**To:** robot design team
**Subject:** kick-off, six-axis milling robot

A firm that rents out robot milling cells wants a six-axis industrial robot arm with a router spindle. Its units go to pattern shops, boatyards and plastics trimmers, change site every few months, and are driven by people who don't own them. With other buyers we plan 1,000 a year.

**Work**
- Payload 210 kg, centred 200 mm ahead of the tool flange and 150 mm off its axis. Reach 2,700 mm from the vertical axis to the wrist centre.
- Two shifts, mostly milling with the light spindle; full payload in short handling moves.
- No blind sector round the base. Wrist bend 110° each way; forearm roll and tool roll 300° each way, with the spindle's lines attached.
- At least 70°/s on the three main axes and 90°/s on the wrist.
- Repeatability 0.2 mm.

**Fits**
- Tool face: ISO 9409-1-160-6-M10.
- The fleet's 8 kW, 24,000 rpm spindle: ISO 30 nose, foot with four M8 on 212 x 96 mm.
- Our drive cabinet, 400 V three-phase; air at 6 bar. ISO 10218-1 applies.

**Moving and hard use**
- At most 1,600 kg complete. Site trucks have 120 x 50 mm forks that spread to 1,150 mm overall.
- Base and floor fixings within 1.4 m square. The robot must leave and return without new holes in the concrete.
- Users will run it into its end stops. That may cost a renewable part, never a main structural part.
- Any motor, the complete wrist or the tool lines must be changeable on site, and the axes re-zeroed there with hand tools.
- Halls at 5 to 40 °C, with wood, resin and aluminium dust.

**Cost and making**
This is a mid-priced machine: days off hire hurt the customer more than a small saving in purchase price. We are a machine builder with our own machining and assembly. The large parts can't carry permanent moulds at this volume, and our one gantry mill is already busy.

# The design

## What 210 kg at full stretch asks

The payload weighs 2,060 N. I estimate 200 kg for the link arm, 220 kg for the forearm with its motors and 100 kg for the wrist.

- **Shoulder (A2), level:** 2,060 x 2.78 m + 981 x 2.3 + 2,158 x 1.25 + 1,962 x 0.5 = 11,700 N m.
- **Elbow (A3):** 2,060 x 1.53 + 981 x 1.05 = 4,200 N m. The forearm roughly balances itself.
- **Wrist bend (A5):** the load at 0.43 m plus about 50 N m of own weight, and 0.15 m aside: √(936² + 309²) = 990 N m.
- **Tipping:** about a floor plate's edge, 535 mm out, the payload alone turns 5.3 kN m. Base, column and balancer, some 730 kg, hold back 3.8 kN m. The robot can't stand loose. So the arm is folded and the forks carry it before its bolts come out, and it needs a transport frame to travel on. The frame's width, its fixings and its lashing points have to be worked out.

Links of 1,250 and 1,100 mm (with a 55 mm drop), set 350 mm out from A1, reach 2,701 mm.

## Carrying the shoulder, driving the wrist, feeding the cables

| Question | Option | Result |
|---|---|---|
| Shoulder weight | Motor alone | 11,700 N m against 4,640 from a 5 kW motor |
| | Counterweight 0.6 m behind | 8,300 / (9.81 x 0.6) = 1,410 kg; breaks the mass limit |
| | Coil springs, same force | 20 kJ at about 0.2 kJ/kg: 100 kg of wire |
| | **Gas-oil cylinder** | about 50 kg |
| Wrist motors | At the wrist | 32 kg moved forward costs A3 about 430 N m, nearly all its margin |
| | **Behind the elbow** | helps balance the forearm; needs long shafts |
| Cables past A1 | Loop outside the base | 370° at 0.5 m radius: 3.2 m to pay out, in the forks' way |
| | **Up the middle of A1** | needs a hollow reducer |

## The balancer

The cylinder has a 70 mm bore and a 40 mm rod, so 2,592 mm² of oil pulls the link arm back. At 184 bar that is 48 kN. With the arm level its lever is 174 mm: 8,300 N m. With the arm upright, the pins and A2 nearly line up, so it hardly turns the arm, and the motor holds the stretched forearm and load: about 4,000 N m. With the arm leaning right back, the cylinder pulls it forward with about 40 kN x 165 mm = 6,600 N m. If the forearm then reaches forward with its load, the weights take back only some 2,000. With the link arm 55° above level and the loaded forearm reaching back over the shoulder, the weights nearly cancel, and almost all of the cylinder's 4,900 N m is left for the motor.

The 205 mm stroke moves 0.53 l into two 1.4 l diaphragm vessels. Hot gas after a quick move gives an estimated 253 bar, or 66 kN on the pins. The vessels are rated 350 bar and a disc bursts at 330.

## Six axes: need against supply

A main motor gives 27 N m at standstill: x 215 x 0.8 = 4,640 N m.

| Axis | Static need, N m | Rated / peak, N m | Reducer, N m | Speed, °/s |
|---|---|---|---|---|
| A1 | none | 4,550 / 12,000 | 4,900 | 86 |
| A2 | level 11,700 - 8,300 = 3,400; leaning right back 6,600 - 2,000 = 4,600; reaching back over the shoulder 4,900 - 100 = 4,800 | 4,640 / 13,000 | 6,000 | 84 |
| A3 | 4,200 | 4,640 / 12,000 | 4,900 | 84 |
| A4 | about 1,000 | 1,050 / 2,600 | 1,050 | 100 |
| A5 | 990 | 1,050 / 2,600 | 1,050 | 110 |
| A6 | 2,060 x 0.15 = 310 | 790 / 2,200 | 1,050 | 184 |

On A1, 12,000 N m turns about 3,800 kg m², the motor's share included, at 3.1 rad/s². At top speed the motors hold only 60% of the rated torque without end. That covers milling with the arm level or upright, but not endless fast moves at full load and stretch.

All reducers are cycloidal, with their own output bearings, which saves a separate bearing at each joint.

## A wrist that comes off in one piece

Three nested shafts run through the forearm. The inner one is 18 mm thick and spans 718 mm. It would whirl near 4,250 rpm and runs at 3,070 at most, so it needs no middle bearing.

A5 and A6 go on through bevel gears and 20 mm wide 8M belts in the wrist's cheek. The A5 belt pulls 1,050 / 100 / 0.8 / 0.032 m = 410 N, and about 1,020 N at peak, against 1,150 N allowed.

A4 parts at a sliding key, A5 and A6 at splined sleeves. With 28 M8 screws out, the wrist draws off forward. Fourteen M10 screws at each wrist reducer's output hold 14 x 38 kN x 0.15 x 0.061 m = 4,900 N m by friction.

## End stops for borrowed hands

A1 turns 185° each way. The column pushes a block along a curved slot to 188°, then crushes a single-use damper: 65 kN x 72 mm = 4.7 kJ, against about 4.3 kJ in the loaded, stretched robot and its motor. With the drive still on, 12,000 N m x 0.25 rad adds 3 kJ, so a hard-wired switch has to cut it between 185° and 188°. Its place, its cam and its wires have to be worked out.

A2 and A3 meet rubber sleeves on 36 mm steel pins. At peak torque a pin takes 13,000 / 0.272 = 48 kN. A full-speed crash on A2 brings about 3.3 kJ with its motor, which the rubber can't absorb. The pin is there to be renewed; whether the casting round it stays whole has to be tested. A2 needs dampers like A1's instead, and a switch too; 4.7 kJ against 3.3 and up to 1.0 from the sinking weight is narrow, so a crash test must confirm it. The dampers crush over 15°. Past level the balancer leaves room for that: with its 362 mm barrel the piston meets the gland at 17°, where 340 mm would stop it at 9°. Leaning right back, the link arm meets the balancer's vessels about 12° past its end, so there the stop has to come sooner. A3 brings about 1.2 kJ with its motor, where 10 mm of rubber at 48 kN takes 0.5 at most; its dampers and switch have to be worked out.

## Lifting and bolting down

Two fork pockets, 138 x 78 mm inside, stand 902 mm apart. The far one sits on an outrigger, because its tine must pass outside the balancer. Four 25 mm floor plates stay anchored when the robot leaves; eight M24 bolts release it.

## Pieces, materials, processes

Sand casting needs only patterns. It asks for draft, 2 to 3° on most outside faces and about 1° in the link arm's deep pockets, and for 3 mm of stock on most machined faces.

| Pieces | Material | Process |
|---|---|---|
| Base, column, link arm, swivel housing | ductile iron | sand cast, milled |
| Forearm, wrist body | aluminium A356 | sand cast, T6, milled; every kilogram here loads A2 |
| Spur gears | 16MnCr5 | turned, hobbed, case-hardened |
| Drive shafts | C45; 42CrMo4 for the long A6 shaft and its stub | turned, splines hobbed, ground |
| Balancer barrel, rod | S355, C45 | turned, honed; rod hard-chromed |
| Base guard | ABS | vacuum-formed halves |
| Wrist cover, small cap | ABS | injection moulded |
| Connector box | DC01 sheet | laser-cut, folded, ends welded |
| Spindle adapter | 6061-T6 | milled, spigot finished to h7 |

The link arm's two joint faces are machined in one gantry set-up. Column and forearm need five sides or more each, which is the price of putting so many seats in one casting. Our gantry mill is busy, so what it has no hours for must be machined outside. The hours for 1,000 sets a year, and who can take them, have to be worked out.

Motors with brakes and resolvers, reducers, bevel gears, belts, vessels, spindle and valves are bought.

## Cables and the tool hose

The trunk passes an 82 mm bore in A1. It twists 185° over 560 mm, or 330° a metre; the cable is rated 360. A conduit then follows the link arm to the elbow.

The spindle's lines run in their own 35 mm hose, unplugged at a tray on the forearm. It slides through two rings on a rail, and a spring reel draws its slack back. I take 500 N for a snagged hose.

## Building and servicing

Order: base, A1 reducer and stop, column, A2 with the link arm, balancer, forearm, shafts and wrist motors, bench-built wrist, spindle, then connector box, harness and tool hose. The balancer is charged once arm and wrist are on.

Each motor carries its axis's brake, so the arm is slung before one comes off. For A2's motor the balancer is drained first as well, or it could swing the unloaded arm up. For zeroing, a hand gauge finds a V-notch on each axis.

## Check against the brief

The model doesn't have these yet, and its release waits for all of them: the switches of A1, A2 and A3, the dampers of A2 and A3, thicker buffers for A5, a bellows for the balancer rod, the longer loop of the tool hose and the transport frame.

| Target | Verdict |
|---|---|
| 210 kg | Met for holding and short moves with the arm level or upright. Missed for long holds leaning right back or reaching back over the shoulder: in a 40 °C hall the gas pulls about 7% harder, and A2 needs 5,100 N m or more against 4,640. The brief asks for full payload in short moves only, which A2's peak of 13,000 covers, but after 10 s at a stop there the controller has to set A2's brake. That is still to be programmed, and the brake ordered for at least 5,100 / 215 = 24 N m. A4 and A5 have only about 5%; a load centred 240 mm ahead and 270 mm aside would need 1,160 N m there, over their rating. The tilting load on the A4 reducer's bearings, about 2,000 N m, has to be checked with its maker |
| 2,700 mm reach | Met: 2,701 mm |
| Travel | Met by the joints: ±185°, ±125°, ±350° against 180°, 110° and 300°. Missed with the tool hose on, which bends too tightly at the ends of A4 and A6 |
| Speed | Met: 84°/s and 100°/s at the slowest, against 70 and 90 |
| 0.2 mm repeatability | To be tested. A1's gear play alone gives 0.24 / 129 / 54 x 2,700 = 0.09 mm, and no output has an encoder |
| Tool face, spindle, 400 V, 6 bar | Met: six M10 on 160 mm; four M8 on 212 x 96 mm; motors for 400 V, valves for 6 bar |
| ISO 10218-1 | To be assessed with the cabinet, which holds the stop circuit |
| 1,600 kg | Met: 1,396 kg, which leaves 204 for the missing dampers and switches, and for the transport frame if it is lifted along |
| Forks | Met: 1,022 mm over the tines, of 1,150; the pockets take 120 x 50 mm |
| 1.4 m square | Met: 1,176 x 1,070 mm |
| No new floor holes | Met: the floor plates stay anchored |
| End stops | Missed on A1 until a switch cuts the drive: 4.3 + 3 = 7.3 kJ against the damper's 4.7. With the switch, 4.7 against 4.3 is narrow and has to be crash-tested; missed on A2 and A3, whose rubber can't absorb a full-speed crash; missed on A5 too: its 6 mm of rubber at 2,600 / 0.153 = 17 kN takes 0.1 kJ at most, and the load brings 0.08 and its motor about 0.07, so thicker buffers have to be worked out; A4 and A6 have no stops, only the controller's limits, as is common: no line but the tool hose crosses them, so an overrun tears that and its clamps, which are renewable. But the hose carries 400 V, so how the cabinet cuts a torn cable off has to be worked out |
| Site changes, re-zeroing | Changing parts on site and re-zeroing are provided for; to be tested. Travel between sites is missed until there is a transport frame |
| Heat and dust | To be tested. The balancer rod has a wiper but no bellows; it needs one against resin and aluminium dust |
| Two shifts | Not shown: the life of reducers, belts and balancer seals has to be worked out with their makers |
| Mid price | Not costed; castings, machining and bought parts have to be priced before release |

The tool hose is the other weak spot. At the ends of A4 and A6 it bends on about 40 mm where 70 is usual, so it is a wear part. It needs a longer loop that keeps 70 mm at the 300° asked, and room for it has to be found.

design.py (build123d, millimetres) builds the pieces and their assembly, and ends with product, the parts list, where each made piece names the folder of its shop programs. Its other words: bodies: what moves as one, the first standing still; joins: how the copies of a body hold; joints: a tree, each at 0 in the pose drawn; loops: pins that close a linkage; couples: gears, screws, belts and cables; followers: pushed along until they touch; cables: drawn only; order: each copy with the way it comes from, and how far; show: about six seconds of the product at work; stands: false if it is held, hung or bolted down; mounted: what a wall, door or bench holds; pushed: stays until it is moved on; yearly: how many are made in a year; spec: the ratings, loads, sizes and flows of such a product; drives: what moves each axis; tools: tool points with their payload; harnesses: wires and cables with their ends, holds and runs, cut to length; tolerances: datums, sizes and fits that matter, by piece. Part 1 of 6:

FILE: design.py
"""Six-axis heavy industrial robot, 210 kg at 2,700 mm, with a router spindle and its hose package."""

import math
from bisect import bisect
from functools import cache
from itertools import accumulate
from typing import NamedTuple

from build123d import *


CUT = Mode.SUBTRACT
WAYS = {"+X": (1, 0, 0), "-X": (-1, 0, 0), "+Y": (0, 1, 0), "-Y": (0, -1, 0), "+Z": (0, 0, 1), "-Z": (0, 0, -1)}
PITCH = {3: 0.5, 4: 0.7, 5: 0.8, 6: 1, 8: 1.25, 10: 1.5, 12: 1.75, 16: 2, 20: 2.5, 24: 3}  # ISO 261
CLEARANCE = {3: 3.4, 4: 4.5, 5: 5.5, 6: 6.6, 8: 9, 10: 11, 12: 13.5, 16: 17.5, 24: 25}  # ISO 273
COUNTERBORE = {5: 10, 6: 11, 8: 14.5, 10: 17.5, 12: 20, 16: 26}


def facing(way, x=0, y=0, z=0):
    """The plane through a point that looks along one of the six ways."""
    return Plane((x, y, z), x_dir=WAYS["+X" if "Z" in way else "+Z"], z_dir=WAYS[way])


def spun(seat, angle):
    """A plane turned about its own normal."""
    return Plane(seat.location * Rot(0, 0, angle))


def polar(radius, angle):
    return radius * math.cos(math.radians(angle)), radius * math.sin(math.radians(angle))


def ring(circle, count, first=0):
    return [polar(circle / 2, first + 360 * k / count) for k in range(count)]


def corners(long, wide, *radius):
    return [(u * long / 2, v * wide / 2, *radius) for u, v in ((1, 1), (-1, 1), (-1, -1), (1, -1))]


def octagon(across, bevel, *radius):
    far, near = across / 2, across / 2 - bevel
    half = [(far, near), (near, far), (-near, far), (-far, near)]
    return [(side * u, side * v, *radius) for side in (1, -1) for u, v in half]


class Holes(NamedTuple):
    """Like holes that enter the plane `at`. A tapped hole has a pitch, and d is its thread."""

    at: Plane
    points: list
    d: float
    depth: float
    pitch: float = 0
    through: bool = True
    sink: float = 0  # depth of the counterbore or spot face
    sink_d: float = 0
    reamed: bool = False

    def seen_from(self, seat):
        """The same holes in the coordinates of a piece that sits on the plane `seat`."""
        return self._replace(at=Plane(seat.location.inverse() * self.at.location))

    @property
    def core(self):
        return round(self.d - self.pitch + 0.01, 1) if self.pitch else self.d

    @property
    def drilled(self):
        return self.depth + (0 if self.through else 2.5 * self.pitch)


class Bolts(NamedTuple):
    """Like screws. Their heads bear on the plane `at`, and they pass `grip` before they reach their thread."""

    at: Plane
    points: list
    d: int
    length: int
    grip: float

    def clear(self, sink=0, sink_d=0):
        return Holes(self.at.offset(sink), self.points, CLEARANCE[self.d], self.grip + sink, sink=sink, sink_d=sink and (sink_d or COUNTERBORE[self.d]))

    def tapped(self, through=0, sink=0, sink_d=0):
        depth = through or self.length - self.grip + 2 * PITCH[self.d]
        return Holes(self.at.offset(sink - self.grip), self.points, self.d, depth + sink, PITCH[self.d], bool(through), sink, sink_d)


class Motor(NamedTuple):
    """An AC servo motor: its flange lies on z = 0 and its shaft points to +z."""

    square: int
    flange: int
    body: int  # length to the end cap
    length: int
    circle: int
    screw: int
    spigot: int
    shaft: int
    shaft_length: int
    key: int


class Reducer(NamedTuple):
    """A three-crank cycloidal reducer: its carrier's face lies on z = 0."""

    length: int
    carrier: int
    body: int
    flange: int
    flange_from: int
    flange_to: int
    bore: int
    spigot: int  # on the carrier: it centres the next link


class Gear(NamedTuple):
    module: float
    teeth: int
    width: float
    backlash: float = 0.12

    @property
    def radius(self):
        return self.module * self.teeth / 2

    @property
    def tip(self):
        return self.module * (self.teeth + 2)


CENTRE = [(0, 0)]

# ---------------------------------------------------------------- Axes
SHOULDER_OUT, SHOULDER_UP = 350, 750
LINK_LENGTH = 1250
FOREARM, FOREARM_DROP = 1100, 55
WRIST_LENGTH = 230
POSE = {"A1": 0, "A2": -41, "A3": 49, "A4": 0, "A5": 69, "A6": 170}  # A2 is -90 upright, A3 is 0 stretched; at A6 0 the tool hose is unwound
LIMITS = {"A1": (-185, 185), "A2": (-146, 0), "A3": (-119, 155), "A4": (-350, 350), "A5": (-125, 125), "A6": (-350, 350)}
SPEEDS = {"A1": 86, "A2": 84, "A3": 84, "A4": 100, "A5": 110, "A6": 184}
PLAY = 0.04  # of a slip fit, off the shaft
PILOT_PLAY = 0.02  # of an h7 spigot in its H7 seat; the motors' spigots are j6, and are drawn to size
COVER_PLAY = 0.15  # of a cover that an O-ring seals in a milled seat
TIGHT = 0.03  # of a press fit
SHRUNK = 0.08  # of a gear that goes on warm, or a pin that goes in frozen
K5 = 0.01  # of a shaft in a ball bearing or a hub
N6 = 0.015  # of a seat on a bearing's outer ring
HUB_BORE = {15: 14.99, 30: 29.98, 50: 49.98}  # the wrist's hubs go on warm, and carry 55, 110 and 190 N m without their keys
DRAFT = 2
STOCK, CLAMP_HOLE = 3, 9  # of the castings

# ---------------------------------------------------------------- Motors, reducers, gears
LARGE = Motor(square=190, flange=16, body=180, length=250, circle=215, screw=12, spigot=180, shaft=32, shaft_length=58, key=10)  # IEC 60072 FF215
SMALL = Motor(square=150, flange=13, body=130, length=175, circle=165, screw=10, spigot=130, shaft=24, shaft_length=50, key=8)  # IEC 60072 FF165
SPIGOT_HEIGHT, STUB_D, STUB_LENGTH, MOTOR_SHIELD, MOTOR_SEAM = 4, 34, 24, 18, 1.5
MOTOR_SEAL = (SMALL.shaft, 40, 7)  # DIN 3760: the wrist motors close the room of the spur gears
SOCKET_OUT, SOCKET_APART, SOCKET_AHEAD = 19, 48, 22  # the two angled M23 sockets of a motor
A1_GEAR = Reducer(length=160, carrier=380, body=440, flange=520, flange_from=70, flange_to=100, bore=120, spigot=280)
A2_GEAR = Reducer(length=150, carrier=316, body=380, flange=468, flange_from=27, flange_to=52, bore=50, spigot=66)
A3_GEAR = Reducer(length=125, carrier=245, body=296, flange=350, flange_from=30, flange_to=55, bore=50, spigot=100)
A4_GEAR = Reducer(length=80, carrier=144, body=172, flange=204, flange_from=18, flange_to=72, bore=40, spigot=68)
A5_GEAR = A4_GEAR._replace(flange=226, flange_from=16, flange_to=28)
A6_GEAR = A4_GEAR._replace(flange=212, flange_from=15, flange_to=35)
A1_RIM = 430  # the carrier's top, which closes the gear room
CARRIER_SPIGOT, HUB_CIRCLE = 5, 122  # the spigots' height; the wrist carriers' screws and dowels
RATIOS = {"A1": 54, "A2": 215, "A3": 215, "A4": 100, "A5": 100, "A6": 100}  # of the reducers alone
CENTRE_GEAR, A1_PINION = Gear(3, 86, 26), Gear(3, 22, 24)
A4_PINION, A4_WHEEL = Gear(2, 24, 22), Gear(2, 44, 20)
IDLER = Gear(2, 46, 20)
A5_PINION, A5_WHEEL = Gear(2, 26, 22), Gear(2, 42, 16)
LARGE_MITRE, SMALL_MITRE = Gear(2.5, 34, 14), Gear(2, 25, 10)
SPLINES = {"A5": Gear(0.8, 35, 25, backlash=0.04), "A6": Gear(0.6, 22, 20, backlash=0.04)}
SLEEVE_D, SPLINE_GAP = {"A5": 36, "A6": 20}, 2
KEYS = {15: (5, 14, 5), 30: (8, 16, 5), 50: (14, 18, 6)}  # width, length and height by the shaft: DIN 6885 A, the low form on tubes
KEY_PROUD = 2
SLIDING_KEY, A4_JOURNAL = 36, 46  # the lengths of the key that drives the A4 reducer, and of the shaft's end that holds it
WASHERS = {6: (6.4, 12, 1.6), 8: (8.4, 16, 1.6), 10: (10.5, 20, 2), 12: (13, 35, 5)}  # ISO 7089; M12 to DIN 6340
CIRCLIPS = {55: (58, 2, 48), 42: (43.2, 1.5, 38.6), 15: (14.3, 1, 18)}  # by the bore or shaft: its groove, its thickness, its free edge
SHIM = 0.5  # DIN 988: a pack of 0.2 to 0.8 is chosen at assembly, for 0.1 of backlash in the bevel gears
CLINCH = {4: (5.4, 7.9, 2), 5: (6.4, 8.7, 2), 6: (8.7, 11, 4)}  # hole, body and height of a self-clinching nut
PULLEY_TEETH, ROLLER_TEETH, PULLEY_WIDTH, BELT_PITCH, BELT_WIDTH, BELT_BACK = 25, 30, 21, 8, 20, 2.2  # HTD 8M: good for 1,150 N; A5 pulls 410 N, and 1,020 at its peak
BEARINGS = {  # ISO 15
    "6002": (15, 32, 9), "6202": (15, 35, 11), "6302": (15, 42, 13), "6004": (20, 42, 12), "6806": (30, 42, 7), "6006": (30, 55, 13), "6010": (50, 80, 16),
    "6702": (15, 21, 4), "6908": (40, 62, 12),
}
TAPER_BEARING = (30, 55, 19)
SEALS = {"input": (50, 72, 8), "pinion": (75, 95, 10), "tube": (90, 110, 8)}  # DIN 3760

# ---------------------------------------------------------------- Base: z = 0 is the foot's underside
PLATE_SIZE, PLATE_THICK, PLATE_OUT, ANCHOR_D = 300, 25, 385, 22
FOOT_R, LUG_R, LUG_WIDE, LUG_HIGH = 505, 540, 230, 51
FOOT_BOLT_R, FOOT_BOLT_SPREAD, LUG_ANGLES = 503, 7.5, (45, 135, 225, 315)
DECK_R, DECK_Z, PEDESTAL_R = 466, 116, 268
A1_Z = 400  # the carrier's face
A1_SEAT_Z = A1_Z - A1_GEAR.flange_to
GUARD_R, GUARD_TOP_R, GUARD_HOLE_R, GUARD_Z, GUARD_TOP, GUARD_WALL = 460, 436, 372, 122, 314, 3
GUARD_CUT, GUARD_TURN = 52, 6.4  # the halves meet in front, and leave room for the duct behind
POST_STOCK = STOCK + GUARD_WALL + 1  # the guard's posts are cast as high as the mastering post: the casting stands on them while its foot is faced
DUCT_X, DUCT_WIDE, DUCT_TOP, DUCT_Z, DUCT_D = 482, 190, 206, 144, 84  # the cables' way to the box
HAND_HOLES = [(0, 186, 160, 85, 290), (378, 155, 140, 60, 105)]  # x, z, length, height and reach: behind the guard, to the harness and its clamp
BOX_WIDE, BOX_HIGH, BOX_DEEP, BOX_Z, BOX_SHEET, BOX_LIP, LID_SHEET = 400, 176, 150, DUCT_Z + 38, 3, 22, 1.5
GASKET_WIDE, GASKET_THICK, BOOT_LONG = 6, 2, 60
BOARD_LONG, BOARD_WIDE, BOARD_THICK, BOARD_Y, BOARD_LIFT, SOCKET_PITCH = 150, 120, 1.6, -126, 10, 23
TRACK_R, TRACK_THICK, TRACK_SLOT, TRACK_ANGLE, TRACK_TRAVEL = 283, 25, 24, 90, 42  # the trailing stop of A1; its travel is in degrees
BLOCK_ANGLE, TONGUE_ANGLE, BLOCK_HIGH, DOG_ANGLE, DOG_Z = 9, 6, 44, 4.5, 359  # half angles about A1
DAMPER_D, DAMPER_LENGTH = 40, 100
TUBE_D, TUBE_BORE, TUBE_LENGTH, TUBE_FLANGE, TUBE_FLANGE_THICK = 90, 82, 236, 128, 6
TUBE_SEAL_Z, TUBE_NOSE_D, TUBE_LEAD = A1_Z + 27, 85, 6  # a lip seal runs on the tube's hardened land, and is led onto it by a cone to DIN 3760

# ---------------------------------------------------------------- Column. Rows: x, z from, z to, far side, near side, fullness
COLUMN_ROWS = [
    (-597, 722, 778, -130, 50, 3), (-588, 684, 816, -150, 100, 3), (-565, 624, 874, -175, 150, 3), (-520, 556, 931, -200, 198, 3),
    (-450, 480, 975, -220, 238, 3), (-350, 392, 995, -230, 262, 3.2), (-250, 315, 986, -235, 270, 3.5), (-150, 262, 955, -235, 268, 3.9),
    (-50, 245, 900, -235, 264, 4.2), (100, 255, 806, -235, 252, 4.2), (250, 345, 732, -228, 228, 4), (380, 445, 690, -205, 196, 4),
    (455, 500, 672, -175, 160, 3.6), (490, 555, 642, -120, 105, 3),
]
COLUMN_WALL = 11
DISH_R, DISH_Z, DISH_TOP, DISH_WIDE, DISH_RISE = 440, 322, 342, 102, 9
BRACKET_IN, BRACKET_OUT, BRACKET_TOP, BRACKET_TIP, BRACKET_WIDE = 350, 484, 478, (464, 236), 24  # the hoop over the conduit, as radii and heights
BRACKET_Z, BRACKET_THICK, BRACKET_FOOT, BRACKET_LIFT = 353, 6, 72, 6
FLOOR_Z, FLOOR_R, GEAR_ROOM_R, GEAR_ROOM_Z = 470, 176, 137, 445
A1_MOTOR_X = CENTRE_GEAR.radius + A1_PINION.radius
A2_Y, A2_MOTOR_Y, A2_PAD_R = 40, 5, 154
OPENING_R, OPENING_LIP, CUP_WINDOW_D = 171, 8, 110
SIDE_BOSSES = [(-202, -208, 935), (-98, -271, 669), (64, -260, 672), (307, -215, 644)]  # tapped, for a user's cables
LEDGE = [(-200, 345), (-90, 345), (-90, 434, 6), (-200, 434, 6)]
HATCH = [(-145, 0, 20), (-136, -135, 50), (-60, -186, 60), (120, -182, 90), (272, -122, 30), (282, 0), (272, 122, 30), (120, 182, 90), (-57, 184, 14), (-83, 8, 10)]
PIVOT_X, PIVOT_Z, PIVOT_BOSS_D, PIVOT_TUBE = 415, 608, 104, (110, 78)  # the balancer's rear pin; its boss runs on as a tube to the near wall
WINDOW_X, WINDOW_Z, WINDOW_D = 275, 520, 140  # where the harness leaves
POCKET_LONG, POCKET_WIDE, POCKET_HIGH, POCKET_WALL, POCKET_X, POCKET_Z = 420, 150, 90, 6, 45, 572
POCKET_PLATE, POCKET_PLATE_HIGH, POCKET_Y, POCKET_SLOT = 15, 150, -272, (190, 32)
FAR_POCKET_X, FAR_POCKET_Y, FAR_PLATE_LONG, OUTRIGGER = 65, 540, 240, (120, 60)  # the second tine passes outside the balancer
A2_STOP_R, A2_STOP_ANGLE, A2_STOP_Y = 272, -53.5, 268
BUFFER_D, BUFFER_BORE, BUFFER_HIGH, STOP_ROOT, STOP_SUNK = 56, 36, 36, 36, 64  # a stop holds the drive's peak torque, and is renewed after a crash

# ---------------------------------------------------------------- Link arm: along -x from A2
LINK_PARTING, LINK_WALL = 305, 13
LINK_ROWS = [
    (-1410, -160, 160, -115, 34, (4, 5)), (-1235, -160, 160, -120, 34, (4, 5)), (-1100, -134, 140, -146, 36, (4, 5)),
    (-950, -112, 122, -164, 40, (4, 5)), (-750, -122, 126, -174, 40, (4, 5)), (-550, -148, 126, -178, 42, (4, 5)),
    (-400, -175, 122, -178, 56, (3.6, 5)), (-280, -197, 122, -175, 98, (3, 5)), (-170, -210, 118, -166, 145, (3, 5)),
    (0, -212, 104, -140, 150, (3, 4)), (110, -180, 80, -105, 120, (3, 3.4)), (180, -110, 30, -55, 70, (3, 3)), (198, -70, -5, -8, 40, (3, 3)),
]
HUB_R, HUB_END = 238, 322
A3_Y, HEAD_PAD_R, HEAD_FLOOR, HEAD_BORE_R, CAP_R, CAP_Y, CAP_THICK = 265, 128, 303, 116, 139, 388, 3
LINK_POCKETS = [  # outlines at the rim
    [(-775, -42, 25), (-545, -54, 40), (-440, -26, 20), (-440, 20, 20), (-565, 58, 40), (-775, 54, 25)],
    [(-420, -34, 19), (-372, -34, 19), (-372, 10, 19), (-420, 10, 19)],
    [(-832, -16, 17), (-792, -16, 17), (-792, 24, 17), (-832, 24, 17)],
    [(-1085, -50, 25), (-850, -36, 25), (-850, 48, 25), (-1085, 56, 25)],
    [(-1095, -116, 12), (-985, -98, -200), (-872, -98, 12), (-872, -52, 12), (-1095, -66, 12)],
    [(-857, -99, 12), (-732, -108, 12), (-732, -59, 12), (-857, -50, 12)],
    [(-717, -110, 12), (-562, -130, 12), (-562, -69, 12), (-717, -60, 12)],
    [(-547, -132, 14), (-388, -160, 14), (-388, -52, 14), (-445, -44, 30), (-547, -70, 14)],
    [(-372, -163, 16), (-165, -192, 12), (-250, -82, 40), (-372, -48, 20)],
    [(-352, -36, 12), (-252, -62, 12), (-252, 16, 12), (-352, -8, 12)],
    [(-415, 28, 12), (-352, 9, 20), (-250, 33, 12), (-228, 102, 12), (-345, 104, 14)],
    [(-552, 70, 12), (-432, 34, 12), (-366, 105, 12), (-552, 110, 12)],
    [(-770, 70, 12), (-568, 73, 12), (-568, 111, 12), (-770, 110, 12)],
    [(-1095, 72, 12), (-786, 62, 12), (-786, 109, 12), (-1095, 112, 12)],
]
LUG_D, LUG_Y = 62, 270
A2_LUGS = ((106, 24, 28), (-67, -10, 8))  # angle, height, radius: they meet the buffer just past each end of the range
BAND_WIDE, BAND_THICK, BAND_FROM, BAND_TO = 62, 3, 205, 315  # the black hose guard on the A2 ring
STRIP_LONG, STRIP_WIDE, STRIP_ANGLE, STRIP_Y = 156, 50, 256, 188  # and the one under the hub

# ---------------------------------------------------------------- Balancer: z runs from its rear pin to the link's pin
# Two 1.4 l vessels: gas 120 bar, oil filled to 140 bar with the link upright, which leaves 0.4 l of oil in reserve. With the link level, 0.53 l more is in them:
# 184 bar at rest (48 kN, 8,300 N m), 219 bar after a quick move, and 253 bar (66 kN) if the gas is at 55 C besides. They are rated 350 bar, and a disc bursts at 330.
BALANCER_Y, LEVER, LEVER_ANGLE = 368, 180, 81
EYE_D, EYE_WIDE, EYE_LENGTH, PIN_D = 110, 35, 85, 50  # ISO 12240-1 GE 50, maintenance-free: the load never reverses
# At 66 kN a pin's journal has 128 MPa of bending, 220 in its fillet. Its root presses the seat's mouth with 59 MPa, under the 76 MPa of its fit, and a screw holds it to the seat's floor.
PIN_ROOT, PIN_TIGHT, PIN_SUNK, PIN_PROUD, PIN_FLOOR, PIN_FILLET, PIN_SPACER, PIN_WASHER_THICK = 64, 0.09, 100, 4.5, 24, 4, 6, 10
CAP_FLATS, GLAND_FLATS, ROD_FLATS = (85, 11), (90, 18), (36, 18)  # across and long
STUD_D, STUD_LENGTH, BARREL_THREAD, FINE = 30, 34, 75, 2
BARREL_D, BARREL_BORE, BARREL_FROM, BARREL_LENGTH, ROD_D, PISTON_LENGTH, ROD_LENGTH = 95, 70, 100, 362, 40, 48, 352  # the piston meets the gland 17 degrees past level
CAP_FLANGE, CAP_THREAD, CAP_NOSE, GLAND_D, GLAND_FLANGE = 15, 18, 14, 100, 26
MANIFOLD_THICK, MANIFOLD_BORE, MANIFOLD_LEAD, OIL_WAY_Z, BONDED_SEAL = 60, 90, 0.8, 24, 1.5
VESSEL_OUT, VESSEL_YS, VESSEL_D, VESSEL_LENGTH = 120, (-50, 108), 155, 182

# ---------------------------------------------------------------- Arm: along -x from A3
ARM_FRONT, ARM_REAR, ARM_WALL = -680, 190, 12
ARM_ROWS = [
    (-700, -173, 63, -118, 118, 2), (-590, -173, 63, -118, 118, 2), (-500, -175, 66, -121, 121, 2), (-410, -178, 69, -124, 124, 2.1),
    (-320, -185, 76, -127, 127, 2.4), (-220, -200, 116, -128, 128, 2.8), (-120, -225, 162, -120, 120, 3.2),
    (-20, -253, 187, -102, 102, 4), (100, -284, 200, -90, 90, 5.5), (210, -308, 197, -86, 86, 7.5),
]
A3_MOTOR_Y, A3_POCKET_R, A3_BOSS_R, A3_CUP_Y = -82, 131, 178, 100
BADGE_X, BADGE_D, BADGE_FLOOR = -408, 106, 121
ELBOW_CLIP, ELBOW_CLIP_D, ELBOW_CLIP_UP = (-171, -116, 81), 56, 44
SPY_X, SPY_ANGLE, SPY_D, SPY_HIGH, TUBE_R = -640, 32, 70, 18, 118  # the small black cap
CROSS_WALL_X = 66  # the gear room's front wall
A4_TRAIN_X, A5_TRAIN_X, COUPLING_X = 72, 105, 140
MOTOR_PLATE_LONG, MOTOR_PLATE_WIDE, MOTOR_PLATE_THICK, MOTOR_PLATE_R = 496, 172, 22, 36
MOTOR_PITCH = A4_PINION.radius + 2 * IDLER.radius + A4_WHEEL.radius
WRIST_MOTOR_X = ARM_REAR + MOTOR_PLATE_THICK
A3_STOP_R, A3_STOP_ANGLE, A3_STOP_Y = 250, 162, 256
PAD_Z, PAD_FROM, PAD_TO = 80, -418, -290

# ---------------------------------------------------------------- Wrist: origin where A4, A5 and A6 meet, the arm toward +x
WRIST_ROWS = [
    (0, -202, -60, -93, 93, 5), (90, -203, 10, -92, 92, 5), (170, -203, 88, -96, 96, 5.5), (262, -202, 96, -99, 99, 5.5),
    (298, -190, 96, -99, 99, 4.8), (322, -126, 92, -93, 93, 2.8), (338, -80, 80, -80, 80, 2),
]
CHEEK_R, CHEEK_IN, CHEEK_FLOOR, CHEEK_ROOF, CHEEK_OUT, CHEEK_HOLE_R = 102, -112, -126, -181, -206, 74
PULLEY_ROOF, ROLLER_GATE = -190, 46  # room to lead a belt over the rear pulleys; where the idlers pass the cheek's opening
NECK_X, A4_X, A4_FLANGE_D, A4_FLANGE_THICK = 318, FOREARM + ARM_FRONT, 236, 16
CROSS_X = 237  # the bevel gears' apex
SMALL_FRONT, LARGE_FRONT, TUBE_FRONT, LARGE_HUB = 14, 36, 50, 70  # from the apex: the gears' fronts, the tubes' ends, the large gears' backs
CARTRIDGE_Y, CARTRIDGE_D, CARTRIDGE_FLANGE, PORT_D, PORT_Y, PORT_RIM = -66, 70, 116, 120, 100, 150
PORT_LEAD, PORT_LEAD_ANGLE = 2, 18  # leads the cover's O-ring in, to ISO 3601-2
INPUT_D, INPUT_FLANGE, INPUT_X, INPUT_SPACER = 90, 136, 324, 7
A5_BELT_Y, A6_BELT_Y, PULLEY_HUBS = -132, -156, {30: 14, 15: 2}
ROLLER_X, ROLLER_Z, ROLLER_TRAVEL = 124, 20.2, 4  # the toothed idlers run inside the belts
SLIDE_WIDE, SLIDE_THICK, SLIDE_HEAD, SLIDE_TAIL, SLIDE_POST_D, SLIDE_POST = 22, 10, 18, 54, 19, 21
JACK_LENGTH, JACK_HEAD, JACK_OUT, JACK_NUT = 16, 3.5, 7, 2.5  # an M5 screw in each slide's tail bears on the end of its recess
ROLLER_INSET = (PULLEY_WIDTH - BEARINGS["6202"][2]) / 2
PAD_D, PAD_HIGH, PAD_ALONG = 30, 6, 72  # the A5 buffers
SWING = [(-300, -200), (290, -200), (214, -104, 40), (141, 0, 60), (214, 104, 40), (290, 200), (-300, 200)]  # what the swivel sweeps, as (x, z)
COVER_D, COVER_HIGH, COVER_WALL, COVER_FOOT, COVER_SCREWS = 182, 26, 3, 2, (80, 60)
BRIDGE_LONG, BRIDGE_WIDE, BRIDGE_THICK, PRESSURE_RING_THICK = 172, 76, 5, 3
SWIVEL_R, SWIVEL_END, NOSE_R, A6_X, NOSE_WALL_X = 113, 104, 107, -205, -112
CROWN_D, CROWN_Y = 76, 114  # a pad on the swivel's far side
ANGLE_LONG, ANGLE_WIDE, ANGLE_THICK, ANGLE_EYE, ANGLE_TURN, ANGLE_SPLAY = 110, 56, 6, 55, 200, 18  # on the pad, an angle carries the hose's clamp
FLANGE_D, FLANGE_THICK, FLANGE_SKIRT, FLANGE_CIRCLE, FLANGE_PILOT, DOWEL = 200, 25, 12, 160, 100, 10  # ISO 9409-1-160-6-M10
DOWEL_LENGTH, DOWEL_SUNK, DOWEL_POSITION = 20, 11, 0.04
OUTER_TUBE, MIDDLE_TUBE, STUB_TUBE, INNER_SHAFT = (52, 38), (32, 20), (34, 19), 18  # the nested drive shafts

# ---------------------------------------------------------------- Spindle and hose package
ADAPTER_LONG, ADAPTER_WIDE, ADAPTER_THICK, ADAPTER_SPIGOT = 250, 196, 22, 6
SPINDLE_SQUARE, SPINDLE_FRONT, SPINDLE_REAR, COWL_END, SPINDLE_NOSE, SPINDLE_NOSE_D = 142, 128, -136, -326, 246, 112
SPINDLE_X = -ADAPTER_THICK - SPINDLE_SQUARE / 2
RAIL_D, RAIL_WALL, RAIL_Y, RAIL_Z, RAIL_FROM, RAIL_TO = 45, 3, -26, 190, -570, -110
CLAMP_LONG, CLAMP_WIDE, CLAMP_HIGH, CLAMP_HOLES, CLAMP_GAP = 76, 40, 30, 60, 1
POST_X, SLIDER_XS = -392, (-545, -457)
RING_D, RING_BORE, RING_THICK, RING_FOOT, RING_HOLES, RING_PLATE = 100, 68, 36, 45, 38, 12
HOSE_D, TRUNK_D, CONDUIT_D, HOLDER_HIGH, CONDUIT_R = 35, 47, 68, 48, 412
SCREEN_D, SCREEN_HIGH = 42, 97  # the clamp on the power cables' screens
TRAY_LONG, TRAY_NEAR, TRAY_FAR, TRAY_THICK, TRAY_SLOPE, TRAY_X, TRAY_Y, TRAY_Z = 590, -95, 270, 6, 9, 36, -25, 216
PANEL_HIGH, PANEL_LEAN, PANEL_Y = 260, 17, TRAY_Y + TRAY_NEAR
TRAY_TAIL, RIM_FROM, RIM_HIGH, BIGHT, BIGHT_R, BIGHT_CROWN = 545, -100, 60, (285, 92), 137, 436  # behind the panel the hose's reserve lies in a bight
REEL_D, REEL_HIGH, REEL_AT, REEL_NOSE, CORD_D, CORD_Z = 96, 62, (482, 184), 60, 3, 52
STUB_X, STUB_Z, STUB_LONG = -62, -38, 140

# ---------------------------------------------------------------- Frames of the links, and the seats in them
BASE = Pos(0, 0, PLATE_THICK)
LINK = BASE * Pos(-SHOULDER_OUT, 0, SHOULDER_UP) * Rot(0, -POSE["A2"], 0)
ARM = LINK * Pos(-LINK_LENGTH, 0, 0) * Rot(0, -POSE["A3"], 0)
WRIST = ARM * Pos(-FOREARM, 0, -FOREARM_DROP)
SWIVEL = WRIST * Rot(0, -POSE["A5"], 0)
FLANGE = SWIVEL * Pos(-WRIST_LENGTH, 0, 0)


def on_a2(way, y):
    return facing(way, -SHOULDER_OUT, y, SHOULDER_UP)


def on_a4(way, x, above=0):
    return facing(way, x, 0, above - FOREARM_DROP)


def around_y(radius, angle, y, x=0, z=0):
    """A plane that looks along +y from a place on a circle about the y axis; its x points outward."""
    u, v = polar(1, angle)
    return Plane((x + radius * u, y, z + radius * v), x_dir=(u, 0, v), z_dir=(0, 1, 0))


def radial_y(radius, angle, y):
    u, v = polar(1, angle)
    return Plane((radius * u, y, radius * v), x_dir=(0, 1, 0), z_dir=(u, 0, v))


PIN_Y = BALANCER_Y - EYE_WIDE / 2 - PIN_SPACER - PIN_PROUD
REAR_PIN, LINK_PIN = facing("+Y", PIVOT_X, PIN_Y, PIVOT_Z), around_y(LEVER, LEVER_ANGLE, PIN_Y)
BALANCER_SPAN = (LINK * LINK_PIN.location).position - (BASE * REAR_PIN.location).position
BALANCER = BASE * Pos(PIVOT_X, BALANCER_Y, PIVOT_Z) * Rot(0, math.degrees(math.atan2(BALANCER_SPAN.X, BALANCER_SPAN.Z)), 0)
ROD_Z = BALANCER_SPAN.length - EYE_LENGTH - ROD_LENGTH

GEAR_SEATS = {
    "A1": facing("-Z", z=A1_Z), "A2": on_a2("+Y", A2_Y), "A3": facing("-Y", y=A3_Y),
    "A4": facing("-X", A4_X), "A5": facing("+Y", y=CHEEK_IN), "A6": facing("+X", A6_X),
}
A2_CASE_SEAT, A3_CARRIER_SEAT = facing("+Y", y=A2_Y), facing("-Y", -LINK_LENGTH, A3_Y)
MOTOR_SEATS = {
    "A1": facing("-Z", A1_MOTOR_X, 0, FLOOR_Z).rotated((0, 0, -90)), "A2": on_a2("+Y", A2_MOTOR_Y), "A3": around_y(0, 0, A3_MOTOR_Y),
    **{axis: Plane((WRIST_MOTOR_X, 0, k * MOTOR_PITCH - FOREARM_DROP), x_dir=(0, -1, 0), z_dir=(-1, 0, 0)) for axis, k in (("A4", 1), ("A5", -1), ("A6", 0))},
}
IDLER_SEATS = {"A4": on_a4("+X", A4_TRAIN_X - 4, A4_WHEEL.radius + IDLER.radius), "A5": on_a4("+X", A5_TRAIN_X - 4, -A5_WHEEL.radius - IDLER.radius)}
TRACK_SEAT = spun(Plane.XY.offset(A1_Z - A1_GEAR.flange_from), TRACK_ANGLE)
DRAG_SEAT, TONGUE_HIGH = TRACK_SEAT.offset(TRACK_THICK), TRACK_THICK + 0.9  # room for the rolled plate's tolerance
DAMPER_ANGLE = BLOCK_ANGLE + math.degrees(math.asin(DAMPER_LENGTH / 2 / TRACK_R))  # each damper lies on a chord of the track
DAMPER_SEATS = [Plane((*polar(TRACK_R, side * BLOCK_ANGLE), DAMPER_D / 2 + 3), x_dir=WAYS["+Z"], z_dir=(*polar(1, side * (DAMPER_ANGLE + 90)), 0)) for side in (1, -1)]
SLOPE = (Vector(SWING[4][:2]) - Vector(SWING[3][:2])).normalized()
A5_STOPS = [Plane((SWING[3][0] + PAD_ALONG * SLOPE.X, 0, side * PAD_ALONG * SLOPE.Y), x_dir=WAYS["+Y"], z_dir=(-SLOPE.Y, 0, side * SLOPE.X)) for side in (1, -1)]
A2_STOP = around_y(A2_STOP_R, A2_STOP_ANGLE, A2_STOP_Y, -SHOULDER_OUT, SHOULDER_UP)
A3_STOP = around_y(A3_STOP_R, A3_STOP_ANGLE, A3_STOP_Y)
SPY_SEAT = Plane((SPY_X, 0, -FOREARM_DROP), x_dir=(1, 0, 0), z_dir=(0, *polar(1, 180 + SPY_ANGLE))).offset(TUBE_R)
BOX_SEAT = facing("+X", DUCT_X, 0, BOX_Z)
BOARD_SEAT = facing("+X", DUCT_X + BOARD_LIFT, BOARD_Y, BOX_Z)
POCKET_SEAT = Plane.XZ.shift_origin((POCKET_X, 0, POCKET_Z - 42)).offset(-POCKET_Y)
FAR_POCKET_SEAT = Plane((FAR_POCKET_X, -POCKET_Y, POCKET_SEAT.origin.Z), x_dir=WAYS["-X"], z_dir=WAYS["+Y"])
TRAY_SEAT = Plane(Pos(TRAY_X, TRAY_Y, TRAY_Z) * Rot(0, -TRAY_SLOPE, 0))
FLANGE_SEAT, ADAPTER_SEAT = facing("-X", A6_X), facing("-X")
SPINDLE_SEAT = Plane((SPINDLE_X, 0, 0), x_dir=(-1, 0, 0), z_dir=(0, 0, -1))
STUB_SEAT = facing("-Y", STUB_X, -SPINDLE_SQUARE / 2, STUB_Z)
TOOL_CLAMP_Y = -SPINDLE_SQUARE / 2 - STUB_LONG + 40
HOLDER_SEATS = {  # of the conduit holders: x runs along the conduit
    "base": [facing("-Z", 400, 0, DUCT_Z + HOLDER_HIGH)],
    "column": [Plane((*polar(CONDUIT_R, angle), DISH_TOP - 2), x_dir=(*polar(1, angle - 90), 0), z_dir=(0, 0, 1)) for angle in (-48, -132, 160)],
    "link": [Plane((x, y, z), x_dir=(-1, 0, 0), z_dir=(0, 1, 0)) for x, y, z in ((-430, 480, -5), (-841, 473, 5))],
    "arm": [Plane((-330, 30, PAD_Z), x_dir=(0, -1, 0), z_dir=(0, 0, 1))],
}
TAIL_SEAT = Plane((CONDUIT_R, 0, DISH_TOP + (DISH_R - CONDUIT_R) * DISH_RISE / DISH_WIDE), x_dir=WAYS["-Y"], z_dir=(DISH_RISE, 0, DISH_WIDE))
STAY_SEAT, STAY_LENGTH = Plane((52, 104, FLOOR_Z), x_dir=(*polar(1, 40), 0), z_dir=(0, 0, 1)), 250
BRACKET_SEAT = Plane((0, 0, 0), x_dir=WAYS["-Y"], z_dir=WAYS["-X"])
ELBOW_CLIP_SEAT, SCREEN_SEAT = facing("-Y", *ELBOW_CLIP), facing("+X", DUCT_X + BOX_SHEET, 115, BOX_Z)

# ---------------------------------------------------------------- Screws, each set in its link's frame
FOOT_BOLTS = Bolts(facing("+Z", z=LUG_HIGH), [polar(FOOT_BOLT_R, a + side * FOOT_BOLT_SPREAD) for a in LUG_ANGLES for side in (-1, 1)], 24, 75, LUG_HIGH)
GUARD_BOLTS = Bolts(facing("+Z", z=GUARD_TOP), ring(780, 4, 45), 6, 16, GUARD_WALL)
BOX_BOLTS = Bolts(facing("+X", DUCT_X + BOX_SHEET, 0, DUCT_Z), corners(72, 116), 6, 14, BOX_SHEET)
LID_BOLTS = Bolts(BOX_SEAT.offset(BOX_DEEP + GASKET_THICK + LID_SHEET), corners(120, BOX_WIDE - 26), 5, 10, GASKET_THICK + LID_SHEET)
BOARD_BOLTS = Bolts(BOARD_SEAT.offset(BOARD_THICK), [(x, y) for x in (5 - BOARD_LONG / 2, 0, BOARD_LONG / 2 - 5) for y in (5 - BOARD_WIDE / 2, BOARD_WIDE / 2 - 5)], 3, 6, BOARD_THICK)
POWER_BOLTS = Bolts(facing("+Y", DUCT_X + 100, BOX_WIDE / 2 + 4, BOX_Z), corners(130, 32), 4, 10, 4)
A1_CASE_BOLTS = Bolts(facing("+Z", z=A1_Z - A1_GEAR.flange_from), ring(484, 24), 16, 55, 30)
TRACK_BOLTS = Bolts(A1_CASE_BOLTS.at.offset(TRACK_THICK), A1_CASE_BOLTS.points[3:10], 16, 80, A1_CASE_BOLTS.grip + TRACK_THICK)
DRAG_BOLTS = Bolts(DRAG_SEAT.offset(-TONGUE_HIGH).reverse(), [polar(TRACK_R, side * (TONGUE_ANGLE - 0.5)) for side in (1, -1)], 12, 30, 0)
A1_HUB_BOLTS = Bolts(facing("+Z", z=FLOOR_Z), [polar(158, a) for a in (*range(-135, -44, 10), *range(45, 96, 10))], 16, 90, FLOOR_Z - A1_Z)
TUBE_BOLTS = Bolts(facing("+Z", z=FLOOR_Z + TUBE_FLANGE_THICK), ring(112, 4, 45), 5, 16, TUBE_FLANGE_THICK)
A2_HUB_BOLTS = Bolts(on_a2("-Y", A2_MOTOR_Y), ring(280, 20), 16, 60, A2_Y - A2_MOTOR_Y)
A2_CASE_BOLTS = Bolts(facing("-Y", y=A2_Y + A2_GEAR.flange_from), ring(440, 36), 12, 45, 25)
BAND_BOLTS = [Bolts(radial_y(A2_GEAR.flange / 2 + BAND_THICK, angle, A2_Y + 40), CENTRE, 5, 10, BAND_THICK) for angle in (BAND_FROM + 10, BAND_TO - 10)]
HUB_FACE = A2_Y + A2_GEAR.flange_to
HUB_TAPER = (HUB_R + 0.5 - A2_GEAR.flange / 2) / (LINK_PARTING - HUB_FACE)
STRIP_SEAT = Plane(radial_y(HUB_R - HUB_TAPER * (LINK_PARTING - STRIP_Y), STRIP_ANGLE, STRIP_Y).location * Rot(0, -math.degrees(math.atan(HUB_TAPER)), 0))
STRIP_BOLTS = Bolts(STRIP_SEAT.offset(BAND_THICK), ring(90, 2), 5, 10, BAND_THICK)
POCKET_BOLTS = Bolts(POCKET_SEAT.offset(POCKET_PLATE), [(x, -42) for x in (-150, 0, 150)], 16, 40, POCKET_PLATE)
INNER_POCKET_BOLTS = Bolts(Plane(POCKET_SEAT.location * Pos(0, 50, POCKET_PLATE + POCKET_WALL)), ring(350, 2), 16, 45, POCKET_PLATE + POCKET_WALL)
FAR_POCKET_BOLTS = Bolts(FAR_POCKET_SEAT.offset(POCKET_PLATE), corners(180, 84), 16, 40, POCKET_PLATE)
POCKET_THREADS = [bolts.tapped(through=56) for bolts in (POCKET_BOLTS, INNER_POCKET_BOLTS, FAR_POCKET_BOLTS)]
PIN_TOP = PIN_PROUD + PIN_SPACER + EYE_WIDE + 0.2
PIN_BOLTS = [Bolts(seat.offset(PIN_TOP + PIN_WASHER_THICK), CENTRE, 12, 180, PIN_SUNK + PIN_TOP + PIN_WASHER_THICK) for seat in (REAR_PIN, LINK_PIN)]
A3_HUB_BOLTS = Bolts(facing("+Y", -LINK_LENGTH, HEAD_FLOOR), ring(196, 15), 16, 60, HEAD_FLOOR - A3_Y)
CAP_BOLTS = Bolts(facing("+Y", -LINK_LENGTH, CAP_Y + CAP_THICK), ring(258, 6), 5, 12, CAP_THICK)
A3_CASE_BOLTS = Bolts(facing("+Y", y=A3_Y - A3_GEAR.flange_from), ring(324, 24), 12, 50, 25)
MOTOR_BOLTS = {
    axis: Bolts(MOTOR_SEATS[axis].reverse().offset(motor.flange), ring(motor.circle, 4, 45), motor.screw, length, motor.flange)
    for axes, motor, length in ((("A1", "A2", "A3"), LARGE, 35), (("A4", "A5", "A6"), SMALL, 30)) for axis in axes
}
PLATE_BOLTS = Bolts(on_a4("+X", WRIST_MOTOR_X - 9), corners(160, 144) + corners(388, 144), 8, 30, MOTOR_PLATE_THICK - 9)
PLATE_DOWELS = Holes(on_a4("+X", ARM_REAR), [(140, 72), (-140, -72)], DOWEL, DOWEL_SUNK, through=False, reamed=True)
IDLER_BOLTS = {axis: Bolts(seat.offset(26.2), CENTRE, 8, 16, 2) for axis, seat in IDLER_SEATS.items()}
SPY_BOLT = Bolts(SPY_SEAT.offset(SPY_HIGH - 5), CENTRE, 6, 25, SPY_HIGH - 4)
LUG_BOLT = Bolts(facing("-Y", -165, -30, -250), CENTRE, 10, 16, 0)  # keeps the thread of the lug under the arm clean
WRIST_BOLTS = Bolts(on_a4("-X", ARM_FRONT - A4_FLANGE_THICK), ring(218, 28, 180 / 28), 8, 35, A4_FLANGE_THICK)
# Each wrist hub holds 4,900 N m by friction (14 x 38 kN x 0.15), and has a dowel and a diamond pin besides, where the A5 belt crosses the circle
HUB_SPOTS = ring(HUB_CIRCLE, 16, 5)
HUB_DOWELS = [HUB_SPOTS[10], HUB_SPOTS[13]]
A4_HUB_BOLTS = Bolts(facing("+X", A4_X + 22), [spot for spot in HUB_SPOTS if spot not in HUB_DOWELS], 10, 40, 22)
A4_CASE_BOLTS = Bolts(facing("+X", A4_X - 35), ring(188, 20, 9), 8, 55, A4_GEAR.flange_to - 35)
A5_HUB_BOLTS = Bolts(facing("-Y", y=CHEEK_FLOOR - PRESSURE_RING_THICK), A4_HUB_BOLTS.points, 10, 35, CHEEK_IN - CHEEK_FLOOR + PRESSURE_RING_THICK)
A5_CASE_BOLTS = Bolts(facing("-Y", y=CHEEK_IN + A5_GEAR.flange_from), ring(206, 28), 8, 25, 12)
A6_CASE_BOLTS = Bolts(facing("-X", A6_X + A6_GEAR.flange_from + 9), ring(190, 20, 9), 8, 25, 11)
A6_HUB_BOLTS = Bolts(FLANGE_SEAT.offset(12), A4_HUB_BOLTS.points, 10, 30, 12)
CARTRIDGE_BOLTS = Bolts(facing("+Y", CROSS_X, CARTRIDGE_Y + 6), ring(102, 4, 45), 5, 16, 6)
INPUT_BOLTS = Bolts(facing("+X", INPUT_X + 8), ring(120, 4, 45), 6, 20, 8)
PORT_BOLTS = Bolts(facing("+Y", CROSS_X, PORT_Y + 5), ring(136, 6), 5, 16, 5)
SLIDE_SEATS = {  # z runs along the idler's post, x toward the strand that it tightens
    "A5": Plane((ROLLER_X, A5_BELT_Y - ROLLER_INSET + SLIDE_POST, -ROLLER_Z), x_dir=WAYS["-Z"], z_dir=WAYS["-Y"]),
    "A6": facing("+Y", ROLLER_X, A6_BELT_Y - PULLEY_WIDTH + ROLLER_INSET - SLIDE_POST, ROLLER_Z),
}
SLIDE_BOLTS = {axis: Bolts(seat.reverse().offset(SLIDE_THICK), [(-23, 0), (-2 * ROLLER_Z, 0)], 6, 22, SLIDE_THICK) for axis, seat in SLIDE_SEATS.items()}
ROLLER_BOLTS = {axis: Bolts(bolts.at, CENTRE, 8, 45, SLIDE_THICK + SLIDE_POST) for axis, bolts in SLIDE_BOLTS.items()}
COVER_SEAT = facing("-Y", y=CHEEK_OUT)
BRIDGE_SEAT = COVER_SEAT.offset(COVER_FOOT - BRIDGE_THICK)
BRIDGE_BOLTS = Bolts(COVER_SEAT.offset(COVER_FOOT), ring(160, 2), 5, 16, BRIDGE_THICK)
COVER_BOLTS = Bolts(COVER_SEAT.offset(COVER_FOOT + COVER_WALL), corners(*COVER_SCREWS), 6, 12, COVER_WALL)
ADAPTER_BOLTS = Bolts(ADAPTER_SEAT.offset(9.5), ring(FLANGE_CIRCLE, 6, 30), 10, 30, 9.5)  # hardened washers spread 38 kN each to 175 MPa
SPINDLE_BOLTS = Bolts(facing("+X"), corners(212, 96), 8, 40, ADAPTER_THICK)
STUB_BOLT = Bolts(STUB_SEAT.offset(20), CENTRE, 12, 35, 20)
CLAMP_PAIR, RING_PAIR = [(0, -CLAMP_HOLES / 2), (0, CLAMP_HOLES / 2)], [(0, -RING_HOLES / 2), (0, RING_HOLES / 2)]
POST_BOLTS = Bolts(facing("+Z", POST_X, RAIL_Y, RAIL_Z + CLAMP_HIGH), CLAMP_PAIR, 8, 160, RAIL_Z + CLAMP_HIGH - PAD_Z)
SLIDER_SEATS = [facing("+Z", x, RAIL_Y, RAIL_Z) for x in SLIDER_XS] + [facing("+Z", STUB_X, TOOL_CLAMP_Y, STUB_Z).rotated((0, 0, 90))]
SLIDER_BOLTS = [Bolts(seat.reverse().offset(CLAMP_HIGH), CLAMP_PAIR, 8, 70, 2 * CLAMP_HIGH) for seat in SLIDER_SEATS]
RING_SEATS = [facing("+Z", *seat.origin).offset(CLAMP_HIGH + RING_PLATE) for seat in SLIDER_SEATS]
RING_BOLTS = [Bolts(seat.reverse().offset(4), RING_PAIR, 6, 14, 4) for seat in RING_SEATS]
TRAY_BOLTS = Bolts(TRAY_SEAT.offset(TRAY_THICK), [(x, y - TRAY_Y) for x in (-70, 100) for y in (-28, 28)], 8, 20, TRAY_THICK)
VALVE_SEAT, AIR_BLOCK_SEAT, REGULATOR_SEAT = (facing("-Y", x, PANEL_Y, z) for x, z in ((-102, 345), (-198, 222), (-14, 280)))
VALVE_BOLTS = Bolts(VALVE_SEAT.offset(6), [(-28, -22), (72, 0)], 5, 12, 6)
VALVE_SCREWS = Bolts(VALVE_SEAT.offset(56), [(23, -22), (23, 22)], 5, 40, 34)
AIR_BLOCK_BOLTS = Bolts(AIR_BLOCK_SEAT.offset(6), [(-12, 38), (12, -40)], 5, 12, 6)
REGULATOR_BOLTS = Bolts(REGULATOR_SEAT.offset(4), [(-8, 58), (16, 58)], 5, 10, 4)
FILTER_BOLTS = REGULATOR_BOLTS._replace(points=[(-10, -62), (10, -62)])
REEL_SEAT = Plane(TRAY_SEAT.location * Plane((*REEL_AT, TRAY_THICK), x_dir=Vector(BIGHT) + Vector(BIGHT_R, 0) - Vector(REEL_AT), z_dir=WAYS["+Z"]).location)
CROWN_SEAT = facing("+Y", y=CROWN_Y)
ANGLE_SEAT = spun(CROWN_SEAT, ANGLE_TURN)

ANGLE_BOLTS = Bolts(ANGLE_SEAT.offset(ANGLE_THICK), corners(42, 34), 6, 16, ANGLE_THICK)
REEL_BOLTS = Bolts(REEL_SEAT.offset(4), ring(REEL_D + 16, 2, 90), 5, 10, 4)
BRACKET_BOLTS = Bolts(facing("+Z", z=BRACKET_Z + BRACKET_THICK), [(x, -BRACKET_IN - BRACKET_WIDE / 2) for x in (-30, -58)], 8, 25, BRACKET_THICK + BRACKET_LIFT)
HOLDER_BOLTS = {body: [Bolts(seat.offset(5), CENTRE, 8, 16, 5) for seat in seats] for body, seats in HOLDER_SEATS.items()}
ELBOW_CLIP_BOLT, SCREEN_BOLTS = Bolts(ELBOW_CLIP_SEAT.offset(2), CENTRE, 6, 12, 2), Bolts(SCREEN_SEAT.offset(3), ring(72, 2), 6, 10, 3)

# Mastering: a dial gauge on the cartridge pushes its sprung feeler down, which drops into a V-notch on the next link at these angles
MASTERING = {"A1": 0, "A2": -90, "A3": 100, "A4": 0, "A5": 0, "A6": POSE["A6"]}
NOTCH_DEEP, FEELER_D, FEELER_BODY, FEELER_GAP = 2, 3, (6, 12), 1
A1_GAUGE_R, A1_GAUGE_ANGLE = 357, -112
A3_GAUGE_R, A3_GAUGE_ANGLE, GAUGE_HOLDER_THICK = 210, -82.5, 10
NOTCHES = {  # each in the frame of the link that has it, with the groove along x
    "A1": spun(facing("+Z", *polar(A1_GAUGE_R, A1_GAUGE_ANGLE), GUARD_TOP + 1), A1_GAUGE_ANGLE), "A2": radial_y(A2_GEAR.flange / 2, -MASTERING["A2"], A2_Y + 40),
    "A3": around_y(A3_GAUGE_R, A3_GAUGE_ANGLE + MASTERING["A3"], A3_Y + 2, -LINK_LENGTH).reverse(),
    "A4": spun(facing("+Y", A4_X - A4_FLANGE_THICK / 2, A4_GEAR.body / 2 - 1), 90), "A5": spun(facing("-Y", -80, CHEEK_IN + 2), 90), "A6": spun(facing("+Y", A6_X + 5, A6_GEAR.body / 2 - 1), 90),
}
REACH = {"A1": 31, "A2": 43, "A3": 31, "A4": 31, "A5": 31, "A6": 13}  # of the feelers, below their cartridges' seats
FACED = NOTCHES | {"A2": facing("+X", A2_GEAR.flange / 2 - SHOULDER_OUT, A2_Y + 40, SHOULDER_UP), "A3": around_y(A3_GAUGE_R, A3_GAUGE_ANGLE, A3_Y + 2).reverse()}
GAUGE_SEATS = {axis: notch.offset(REACH[axis] + FEELER_GAP) for axis, notch in FACED.items()}
GAUGE_HOLDER_BOLTS = Bolts(A3_CASE_BOLTS.at.offset(GAUGE_HOLDER_THICK), A3_CASE_BOLTS.points[11:13], 12, 60, A3_CASE_BOLTS.grip + GAUGE_HOLDER_THICK)

# A1's oil is filled from above until it stands 5 mm up the level gauge's glass, and is drained through the gauge's pipe, which lies level with the floor of the gear room
DRAIN_ANGLE, DRAIN_D, DRAIN_LENGTH, DRAIN_THREAD, LEVEL_BODY = 120, 12, 140, 12, 44
DRAIN_SEAT = Plane((*polar(A1_RIM / 2 + 1, DRAIN_ANGLE), A1_Z + CARRIER_SPIGOT + 5), x_dir=WAYS["+Z"], z_dir=(*polar(1, DRAIN_ANGLE), 0))
VENT_SEAT = facing("+Z", -30, -102, FLOOR_Z)

# Earth posts, on faces that are left bare
EARTH_SEATS = {"base": facing("+X", DUCT_X, 70, DUCT_Z), "column": facing("+Z", -20, 105, FLOOR_Z), "link": facing("+Y", -560, 477, 62), "arm": facing("+Z", -396, 30, PAD_Z)}
EARTH_POST, TOOTHED_WASHER, EARTH_LUG = 16, 0.8, 1

# Oil plugs (M16 x 1.5) on their spot faces
PLUG_SEATS = {
    "column": [facing("+Z", 20, -105, FLOOR_Z), VENT_SEAT],
    "arm": [facing("-Y", 130, -86, -190)],
    "wrist": [facing("+Y", CROSS_X, PORT_Y + 5)],
    "swivel": [facing("-Y", -140, -101, -20), CROWN_SEAT],  # A4 turns the second up to fill and down to drain
}


# ================================================================ Sketches and features
def outline(points):
    """The face inside corners (u, v), or (u, v, radius) where they are rounded; a hollow curve may have a negative radius."""
    spots, runs = [Vector(p[0], p[1]) for p in points], []
    for k, point in enumerate(points):
        here = spots[k]
        if len(point) < 3:
            runs.append([here])
            continue
        back, on = (spots[k - 1] - here).normalized(), (spots[(k + 1) % len(spots)] - here).normalized()
        half = math.acos(back.dot(on)) / 2
        reach = abs(point[2]) / math.tan(half)
        runs.append([here + back * reach, here + (back + on).normalized() * abs(point[2]) * (1 / math.sin(half) - 1), here + on * reach])
    edges = []
    for run, following in zip(runs, runs[1:] + runs[:1]):
        if len(run) == 3:
            edges.append(Edge.make_three_point_arc(*run))
        if (following[0] - run[-1]).length > 1e-6:
            edges.append(Edge.make_line(run[-1], following[0]))
    return Face(Wire(edges))


def grown(points, by):
    """The same corners with every side moved outward."""
    spots = [Vector(p[0], p[1]) for p in points]
    sense = math.copysign(1, sum(a.cross(b).Z for a, b in zip(spots, spots[1:] + spots[:1])))
    normals = [(b - a).normalized().cross(Vector(0, 0, sense)) for a, b in zip(spots, spots[1:] + spots[:1])]
    moved = [spot + (normals[k - 1] + normals[k]) * (by / (1 + normals[k - 1].dot(normals[k]))) for k, spot in enumerate(spots)]
    return [(spot.X, spot.Y, *(max(r + by, 2) if r > 0 else r + by for r in point[2:])) for spot, point in zip(moved, points)]


def sector(inner, outer, half, beyond, corner):
    """The corners of an arc-shaped strip about +x, which runs on straight beyond its half angle."""
    end = lambda r, side: (*(u + v for u, v in zip(polar(r, side * half), polar(beyond, side * (half + 90)))), corner)
    apex = lambda r: (abs(r) / math.cos(math.radians(half)), 0, r)
    return [end(outer, -1), apex(outer), end(outer, 1), end(inner, 1), apex(-inner), end(inner, -1)]


def stepped(outside, inside=(), start=0, edge=0.5):
    """The half section of a turned piece from its (diameter, length) steps along z, with every outer edge chamfered."""

    def side(steps):
        ends = [start, *(start + z for z in accumulate(length for _, length in steps))]
        return [(d / 2, z) for (d, _), pair in zip(steps, zip(ends, ends[1:])) for z in pair]

    loop = side(outside) + side(inside or [(0, sum(length for _, length in outside))])[::-1]
    points = []
    for before, (r, z), after in zip(loop[-1:] + loop, loop, loop[1:] + loop[:1]):
        back, on = Vector(before) - Vector(r, z), Vector(after) - Vector(r, z)
        if r and on.cross(back).Z > 0 and min(back.length, on.length) > 1.5 * edge:
            points += [(r + way.normalized().X * edge, z + way.normalized().Y * edge) for way in (back, on)]
        else:
            points.append((r, z))
    return points


def turn(points, at=Plane.XY, mode=Mode.ADD):
    """Revolves a half section of (radius, z) corners about the plane's z."""
    return revolve(at.location * Plane.XZ.location * outline(points), Axis(at.origin, at.z_dir), mode=mode)


def pad(points, height, at=Plane.XY, mode=Mode.ADD):
    return extrude(at.location * outline(points), height, dir=at.z_dir, mode=mode)


def drafted(points, height, at=Plane.XY, mode=Mode.ADD, angle=DRAFT):
    """A pad that narrows away from its plane."""
    top = grown(points, -height * math.tan(math.radians(angle)))
    return loft([at.location * outline(points), at.offset(height).location * outline(top)], ruled=True, mode=mode)


def boss(d, height, at=Plane.XY, mode=Mode.ADD, angle=0, stock=0):
    """A round pad or bore, d across at its far end; with an angle it is wider at its plane. Machining stock carries it on."""
    slope = math.tan(math.radians(angle))
    return turn([(0, 0), (d / 2 + abs(height) * slope, 0), (d / 2 - stock * slope, height + stock), (0, height + stock)], at, mode)


def ridged(stock, *faces):
    """Lays machining stock on round faces (d, plane) that stand across the parting, drafted both ways from it."""
    for d, at in faces if stock else ():
        with BuildPart(mode=Mode.PRIVATE) as ridge:
            boss(d, 2 * stock, at)
            pad([(-d, 0), (d, 0), (0, 1.8 * stock)], 2 * d, Plane(at.location * Plane.XZ.offset(-d).location), Mode.INTERSECT)
        add(ridge.part)


def drill(*sets):
    """Cuts holes, with their counterbores, and the tap drill's run beyond a blind thread."""
    tools = []
    for holes in sets:
        steps = [(holes.sink_d, holes.sink), (holes.d, holes.depth - holes.sink), (holes.core, holes.drilled - holes.depth)]
        profile = stepped([step for step in steps if step[1]], edge=0.0)
        tool = Solid.revolve(Plane.XZ.location * outline([(r, -z) for r, z in profile]), 360, Axis.Z)
        tools += [holes.at.location * Pos(*point) * tool for point in holes.points]
    add(tools, mode=CUT)


def teeth(gear):
    """The involute outline of a spur gear, 20 degrees, with a tooth on +x."""
    base, root, tip = gear.radius * math.cos(math.radians(20)), gear.radius - 1.25 * gear.module, gear.tip / 2 + 0.2

    def involute(r):
        angle = math.acos(min(base / r, 1))
        return math.tan(angle) - angle

    def flank(r, tooth, side):
        half = (math.pi * gear.module / 2 - gear.backlash) / (2 * gear.radius) + involute(gear.radius) - involute(r)
        return polar(r, 360 * tooth / gear.teeth + side * math.degrees(half))

    edges, low = [], max(base, root)
    radii = (low, (low + tip) / 2, tip)
    for k in range(gear.teeth):
        edges.append(Edge.make_three_point_arc(*(flank(r, k, -1) for r in radii)))
        edges.append(Edge.make_line(flank(tip, k, -1), flank(tip, k, 1)))
        edges.append(Edge.make_three_point_arc(*(flank(r, k, 1) for r in radii[::-1])))
        gap = [flank(low, k, 1), flank(root, k, 1), flank(root, k + 1, -1), flank(low, k + 1, -1)]
        edges += [Edge.make_line(a, b) for a, b in zip(gap, gap[1:]) if a != b]
    return Wire(edges)


def hob(gear, start=0):
    """Cuts the gaps between a gear's or spline's teeth."""
    extrude(Pos(0, 0, start) * Face(Wire.make_circle(gear.tip / 2 + 1), [teeth(gear)]), gear.width, dir=WAYS["+Z"], mode=CUT)
